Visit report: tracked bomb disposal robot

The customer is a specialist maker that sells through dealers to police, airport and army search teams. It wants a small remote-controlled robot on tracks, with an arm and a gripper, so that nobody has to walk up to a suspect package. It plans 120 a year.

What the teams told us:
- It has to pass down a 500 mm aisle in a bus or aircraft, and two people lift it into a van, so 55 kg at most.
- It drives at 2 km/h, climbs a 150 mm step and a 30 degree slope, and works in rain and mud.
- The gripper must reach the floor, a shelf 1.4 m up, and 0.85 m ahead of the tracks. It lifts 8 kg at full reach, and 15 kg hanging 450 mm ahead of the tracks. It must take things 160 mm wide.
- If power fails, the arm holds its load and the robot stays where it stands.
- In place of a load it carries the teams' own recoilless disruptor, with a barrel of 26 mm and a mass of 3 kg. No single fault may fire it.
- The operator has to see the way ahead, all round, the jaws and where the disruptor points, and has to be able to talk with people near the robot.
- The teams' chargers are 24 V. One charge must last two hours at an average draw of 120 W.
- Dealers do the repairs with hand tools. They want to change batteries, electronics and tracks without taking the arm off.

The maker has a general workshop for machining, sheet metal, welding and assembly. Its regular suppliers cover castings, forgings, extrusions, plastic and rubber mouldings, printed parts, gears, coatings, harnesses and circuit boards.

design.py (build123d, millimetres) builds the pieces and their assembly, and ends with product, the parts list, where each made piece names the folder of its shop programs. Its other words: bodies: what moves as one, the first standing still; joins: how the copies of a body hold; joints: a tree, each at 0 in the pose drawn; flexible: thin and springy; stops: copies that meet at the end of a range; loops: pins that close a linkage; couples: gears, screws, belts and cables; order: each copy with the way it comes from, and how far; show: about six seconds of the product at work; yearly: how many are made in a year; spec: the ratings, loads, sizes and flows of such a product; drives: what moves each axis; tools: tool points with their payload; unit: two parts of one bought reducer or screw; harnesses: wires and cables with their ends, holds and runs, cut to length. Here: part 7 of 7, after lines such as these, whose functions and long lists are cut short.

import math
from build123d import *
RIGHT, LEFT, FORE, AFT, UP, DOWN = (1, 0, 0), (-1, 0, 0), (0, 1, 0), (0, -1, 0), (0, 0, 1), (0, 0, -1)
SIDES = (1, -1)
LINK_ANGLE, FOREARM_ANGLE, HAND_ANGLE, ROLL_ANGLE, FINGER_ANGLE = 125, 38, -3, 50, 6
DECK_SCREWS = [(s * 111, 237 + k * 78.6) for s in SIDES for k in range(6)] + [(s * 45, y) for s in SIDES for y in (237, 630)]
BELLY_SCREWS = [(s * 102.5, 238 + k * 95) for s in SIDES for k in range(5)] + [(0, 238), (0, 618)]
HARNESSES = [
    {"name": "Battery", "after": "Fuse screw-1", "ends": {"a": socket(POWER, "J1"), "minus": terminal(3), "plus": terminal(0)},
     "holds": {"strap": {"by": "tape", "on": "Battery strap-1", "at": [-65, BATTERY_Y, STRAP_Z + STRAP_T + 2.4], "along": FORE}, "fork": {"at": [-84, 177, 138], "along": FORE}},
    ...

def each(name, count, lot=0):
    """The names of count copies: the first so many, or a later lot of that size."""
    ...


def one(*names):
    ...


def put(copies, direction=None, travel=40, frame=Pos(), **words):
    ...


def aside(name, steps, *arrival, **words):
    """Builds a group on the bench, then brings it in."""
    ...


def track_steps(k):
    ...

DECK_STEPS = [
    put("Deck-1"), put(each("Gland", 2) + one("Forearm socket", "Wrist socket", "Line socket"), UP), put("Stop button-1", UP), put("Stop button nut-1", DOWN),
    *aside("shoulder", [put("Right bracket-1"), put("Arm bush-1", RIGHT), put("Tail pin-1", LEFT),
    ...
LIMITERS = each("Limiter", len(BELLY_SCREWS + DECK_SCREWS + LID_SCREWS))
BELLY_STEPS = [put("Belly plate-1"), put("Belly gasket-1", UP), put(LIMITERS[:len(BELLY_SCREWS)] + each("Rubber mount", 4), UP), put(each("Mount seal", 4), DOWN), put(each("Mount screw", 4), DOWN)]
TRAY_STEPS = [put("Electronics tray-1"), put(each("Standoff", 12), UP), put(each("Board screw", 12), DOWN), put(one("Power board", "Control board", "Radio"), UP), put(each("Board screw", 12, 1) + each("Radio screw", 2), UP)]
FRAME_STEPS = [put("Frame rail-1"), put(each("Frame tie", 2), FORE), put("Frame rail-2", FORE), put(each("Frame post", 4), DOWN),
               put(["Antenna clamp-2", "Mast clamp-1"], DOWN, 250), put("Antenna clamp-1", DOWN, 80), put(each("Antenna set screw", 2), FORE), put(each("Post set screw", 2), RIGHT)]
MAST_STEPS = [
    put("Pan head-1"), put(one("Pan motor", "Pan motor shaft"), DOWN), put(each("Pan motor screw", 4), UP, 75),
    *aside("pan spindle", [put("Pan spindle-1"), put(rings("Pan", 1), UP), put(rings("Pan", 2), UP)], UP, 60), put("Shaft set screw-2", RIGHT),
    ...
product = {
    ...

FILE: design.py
    "harnesses": HARNESSES,
    "order": [
        put("Hull tub-1"), put(each("Blind nut", len(BELLY_SCREWS)), UP, 110), put("Rear panel-1", AFT), put("Front panel-1", FORE), put("Hull rim-1", UP),
        *aside("rear frame", FRAME_STEPS, UP), *(put(each(name, 2, k), path=[[0, 0, -25], [-50 * s, 20, 0], [0, 0, 60]]) for k, s in enumerate(SIDES) for name in ("Post seal", "Post screw")),
        *track_steps(0), *track_steps(1),
        put(one("Main switch", "Panel grommet", "Charge socket", "Arming switch"), AFT), put("Arming switch nut-1", path=[[0, 40, 0], [0, 0, 100]]), *aside("junction box", [put("Junction box-1"), put("Mast socket-1", UP)], AFT), put(each("Junction screw", 2), AFT),
        put("Intercom-1", FORE), put(each("Panel screw", 2, 1), FORE),
        put(each("Tie mount", 2), path=[[-50, 0, 0], [0, -10, 80]]), put(each("Tie mount", 9)[2:], path=[[50, 0, 0], [0, 0, 80]]), put(each("Tie mount", 11)[9:], UP, 20),
        *aside("cradle", [put("Battery cradle-1"), put("Battery liner-1", UP)], path=[[0, 0, 30], [0, 330, 0], [0, 0, 100]]), put(each("Battery post", 2), UP, 110), put(each("Screw seal", 2), DOWN), put(each("Cradle screw", 2), DOWN),
        *aside("belly", BELLY_STEPS, DOWN), put(each("Belly screw", len(BELLY_SCREWS)), DOWN), *aside("tray", TRAY_STEPS, UP, 100), put(each("Mount screw", 4, 1), UP, 100),
        *(step for n in (1, 2) for step in aside(f"battery {n}", [put(f"Battery-{n}"), put(f"Battery pull-{n}", UP, 60)], UP, 110)),
        *aside("strap", [put("Battery strap-1"), put("Battery pad-1", DOWN)], UP), put(each("Strap screw", 2) + ["Fuse holder-1"], UP), put(each("Fuse screw", 2), UP), put(each("Terminal screw", 4), UP),
        put(one("Deck gasket", "Lid gasket"), UP), put(LIMITERS[len(BELLY_SCREWS):], UP), *aside("deck", DECK_STEPS, UP, 70), put(each("Screw seal", 4 + len(DECK_SCREWS))[4:], UP, 40), put(each("Deck screw", len(DECK_SCREWS)), UP, 40),
        *aside("mast", MAST_STEPS, UP, 130), put("Mast screw-1", FORE), put("Mast screw-2", AFT), put("Mast clamp screw-1", LEFT), put("Antenna-1", UP, 220), put(each("Antenna set screw", 2, 1), AFT),
        put("Mast plug-1", UP, 15), put("Mast plug-2", DOWN, 15),
        *aside("lid", [put("Lid frame-1"), put("Battery lid-1", UP)], path=[[0, 0, 35], [0, -320, 0]]), put(each("Screw seal", 2, 1), UP), put(each("Lid screw", 2), UP), put("Latch-1", AFT), put(each("Panel screw", 2), AFT),
    ],
    "show": [
        {"move": {"right track": 360, "left track": 360, "camera pan": -25, "camera tilt": -15, "jaws": 35}, "seconds": 1.5},
        {"move": {"shoulder": -62, "elbow": 12, "telescope": 150, "wrist pitch": -5, "wrist roll": -ROLL_ANGLE, "camera pan": -8, "camera tilt": -20}, "seconds": 2},
        {"move": {"jaws": -5}, "seconds": 0.7},
        {"move": {"shoulder": 0, "elbow": 0, "telescope": 0, "wrist pitch": 0, "wrist roll": 0, "camera tilt": 10, "right track": 0, "left track": 0}, "seconds": 2},
    ],
    "spec": {"grams": 55000, "size": [449, None, None], "volts": 24, "watts": 120, "run_hours": 2},
}
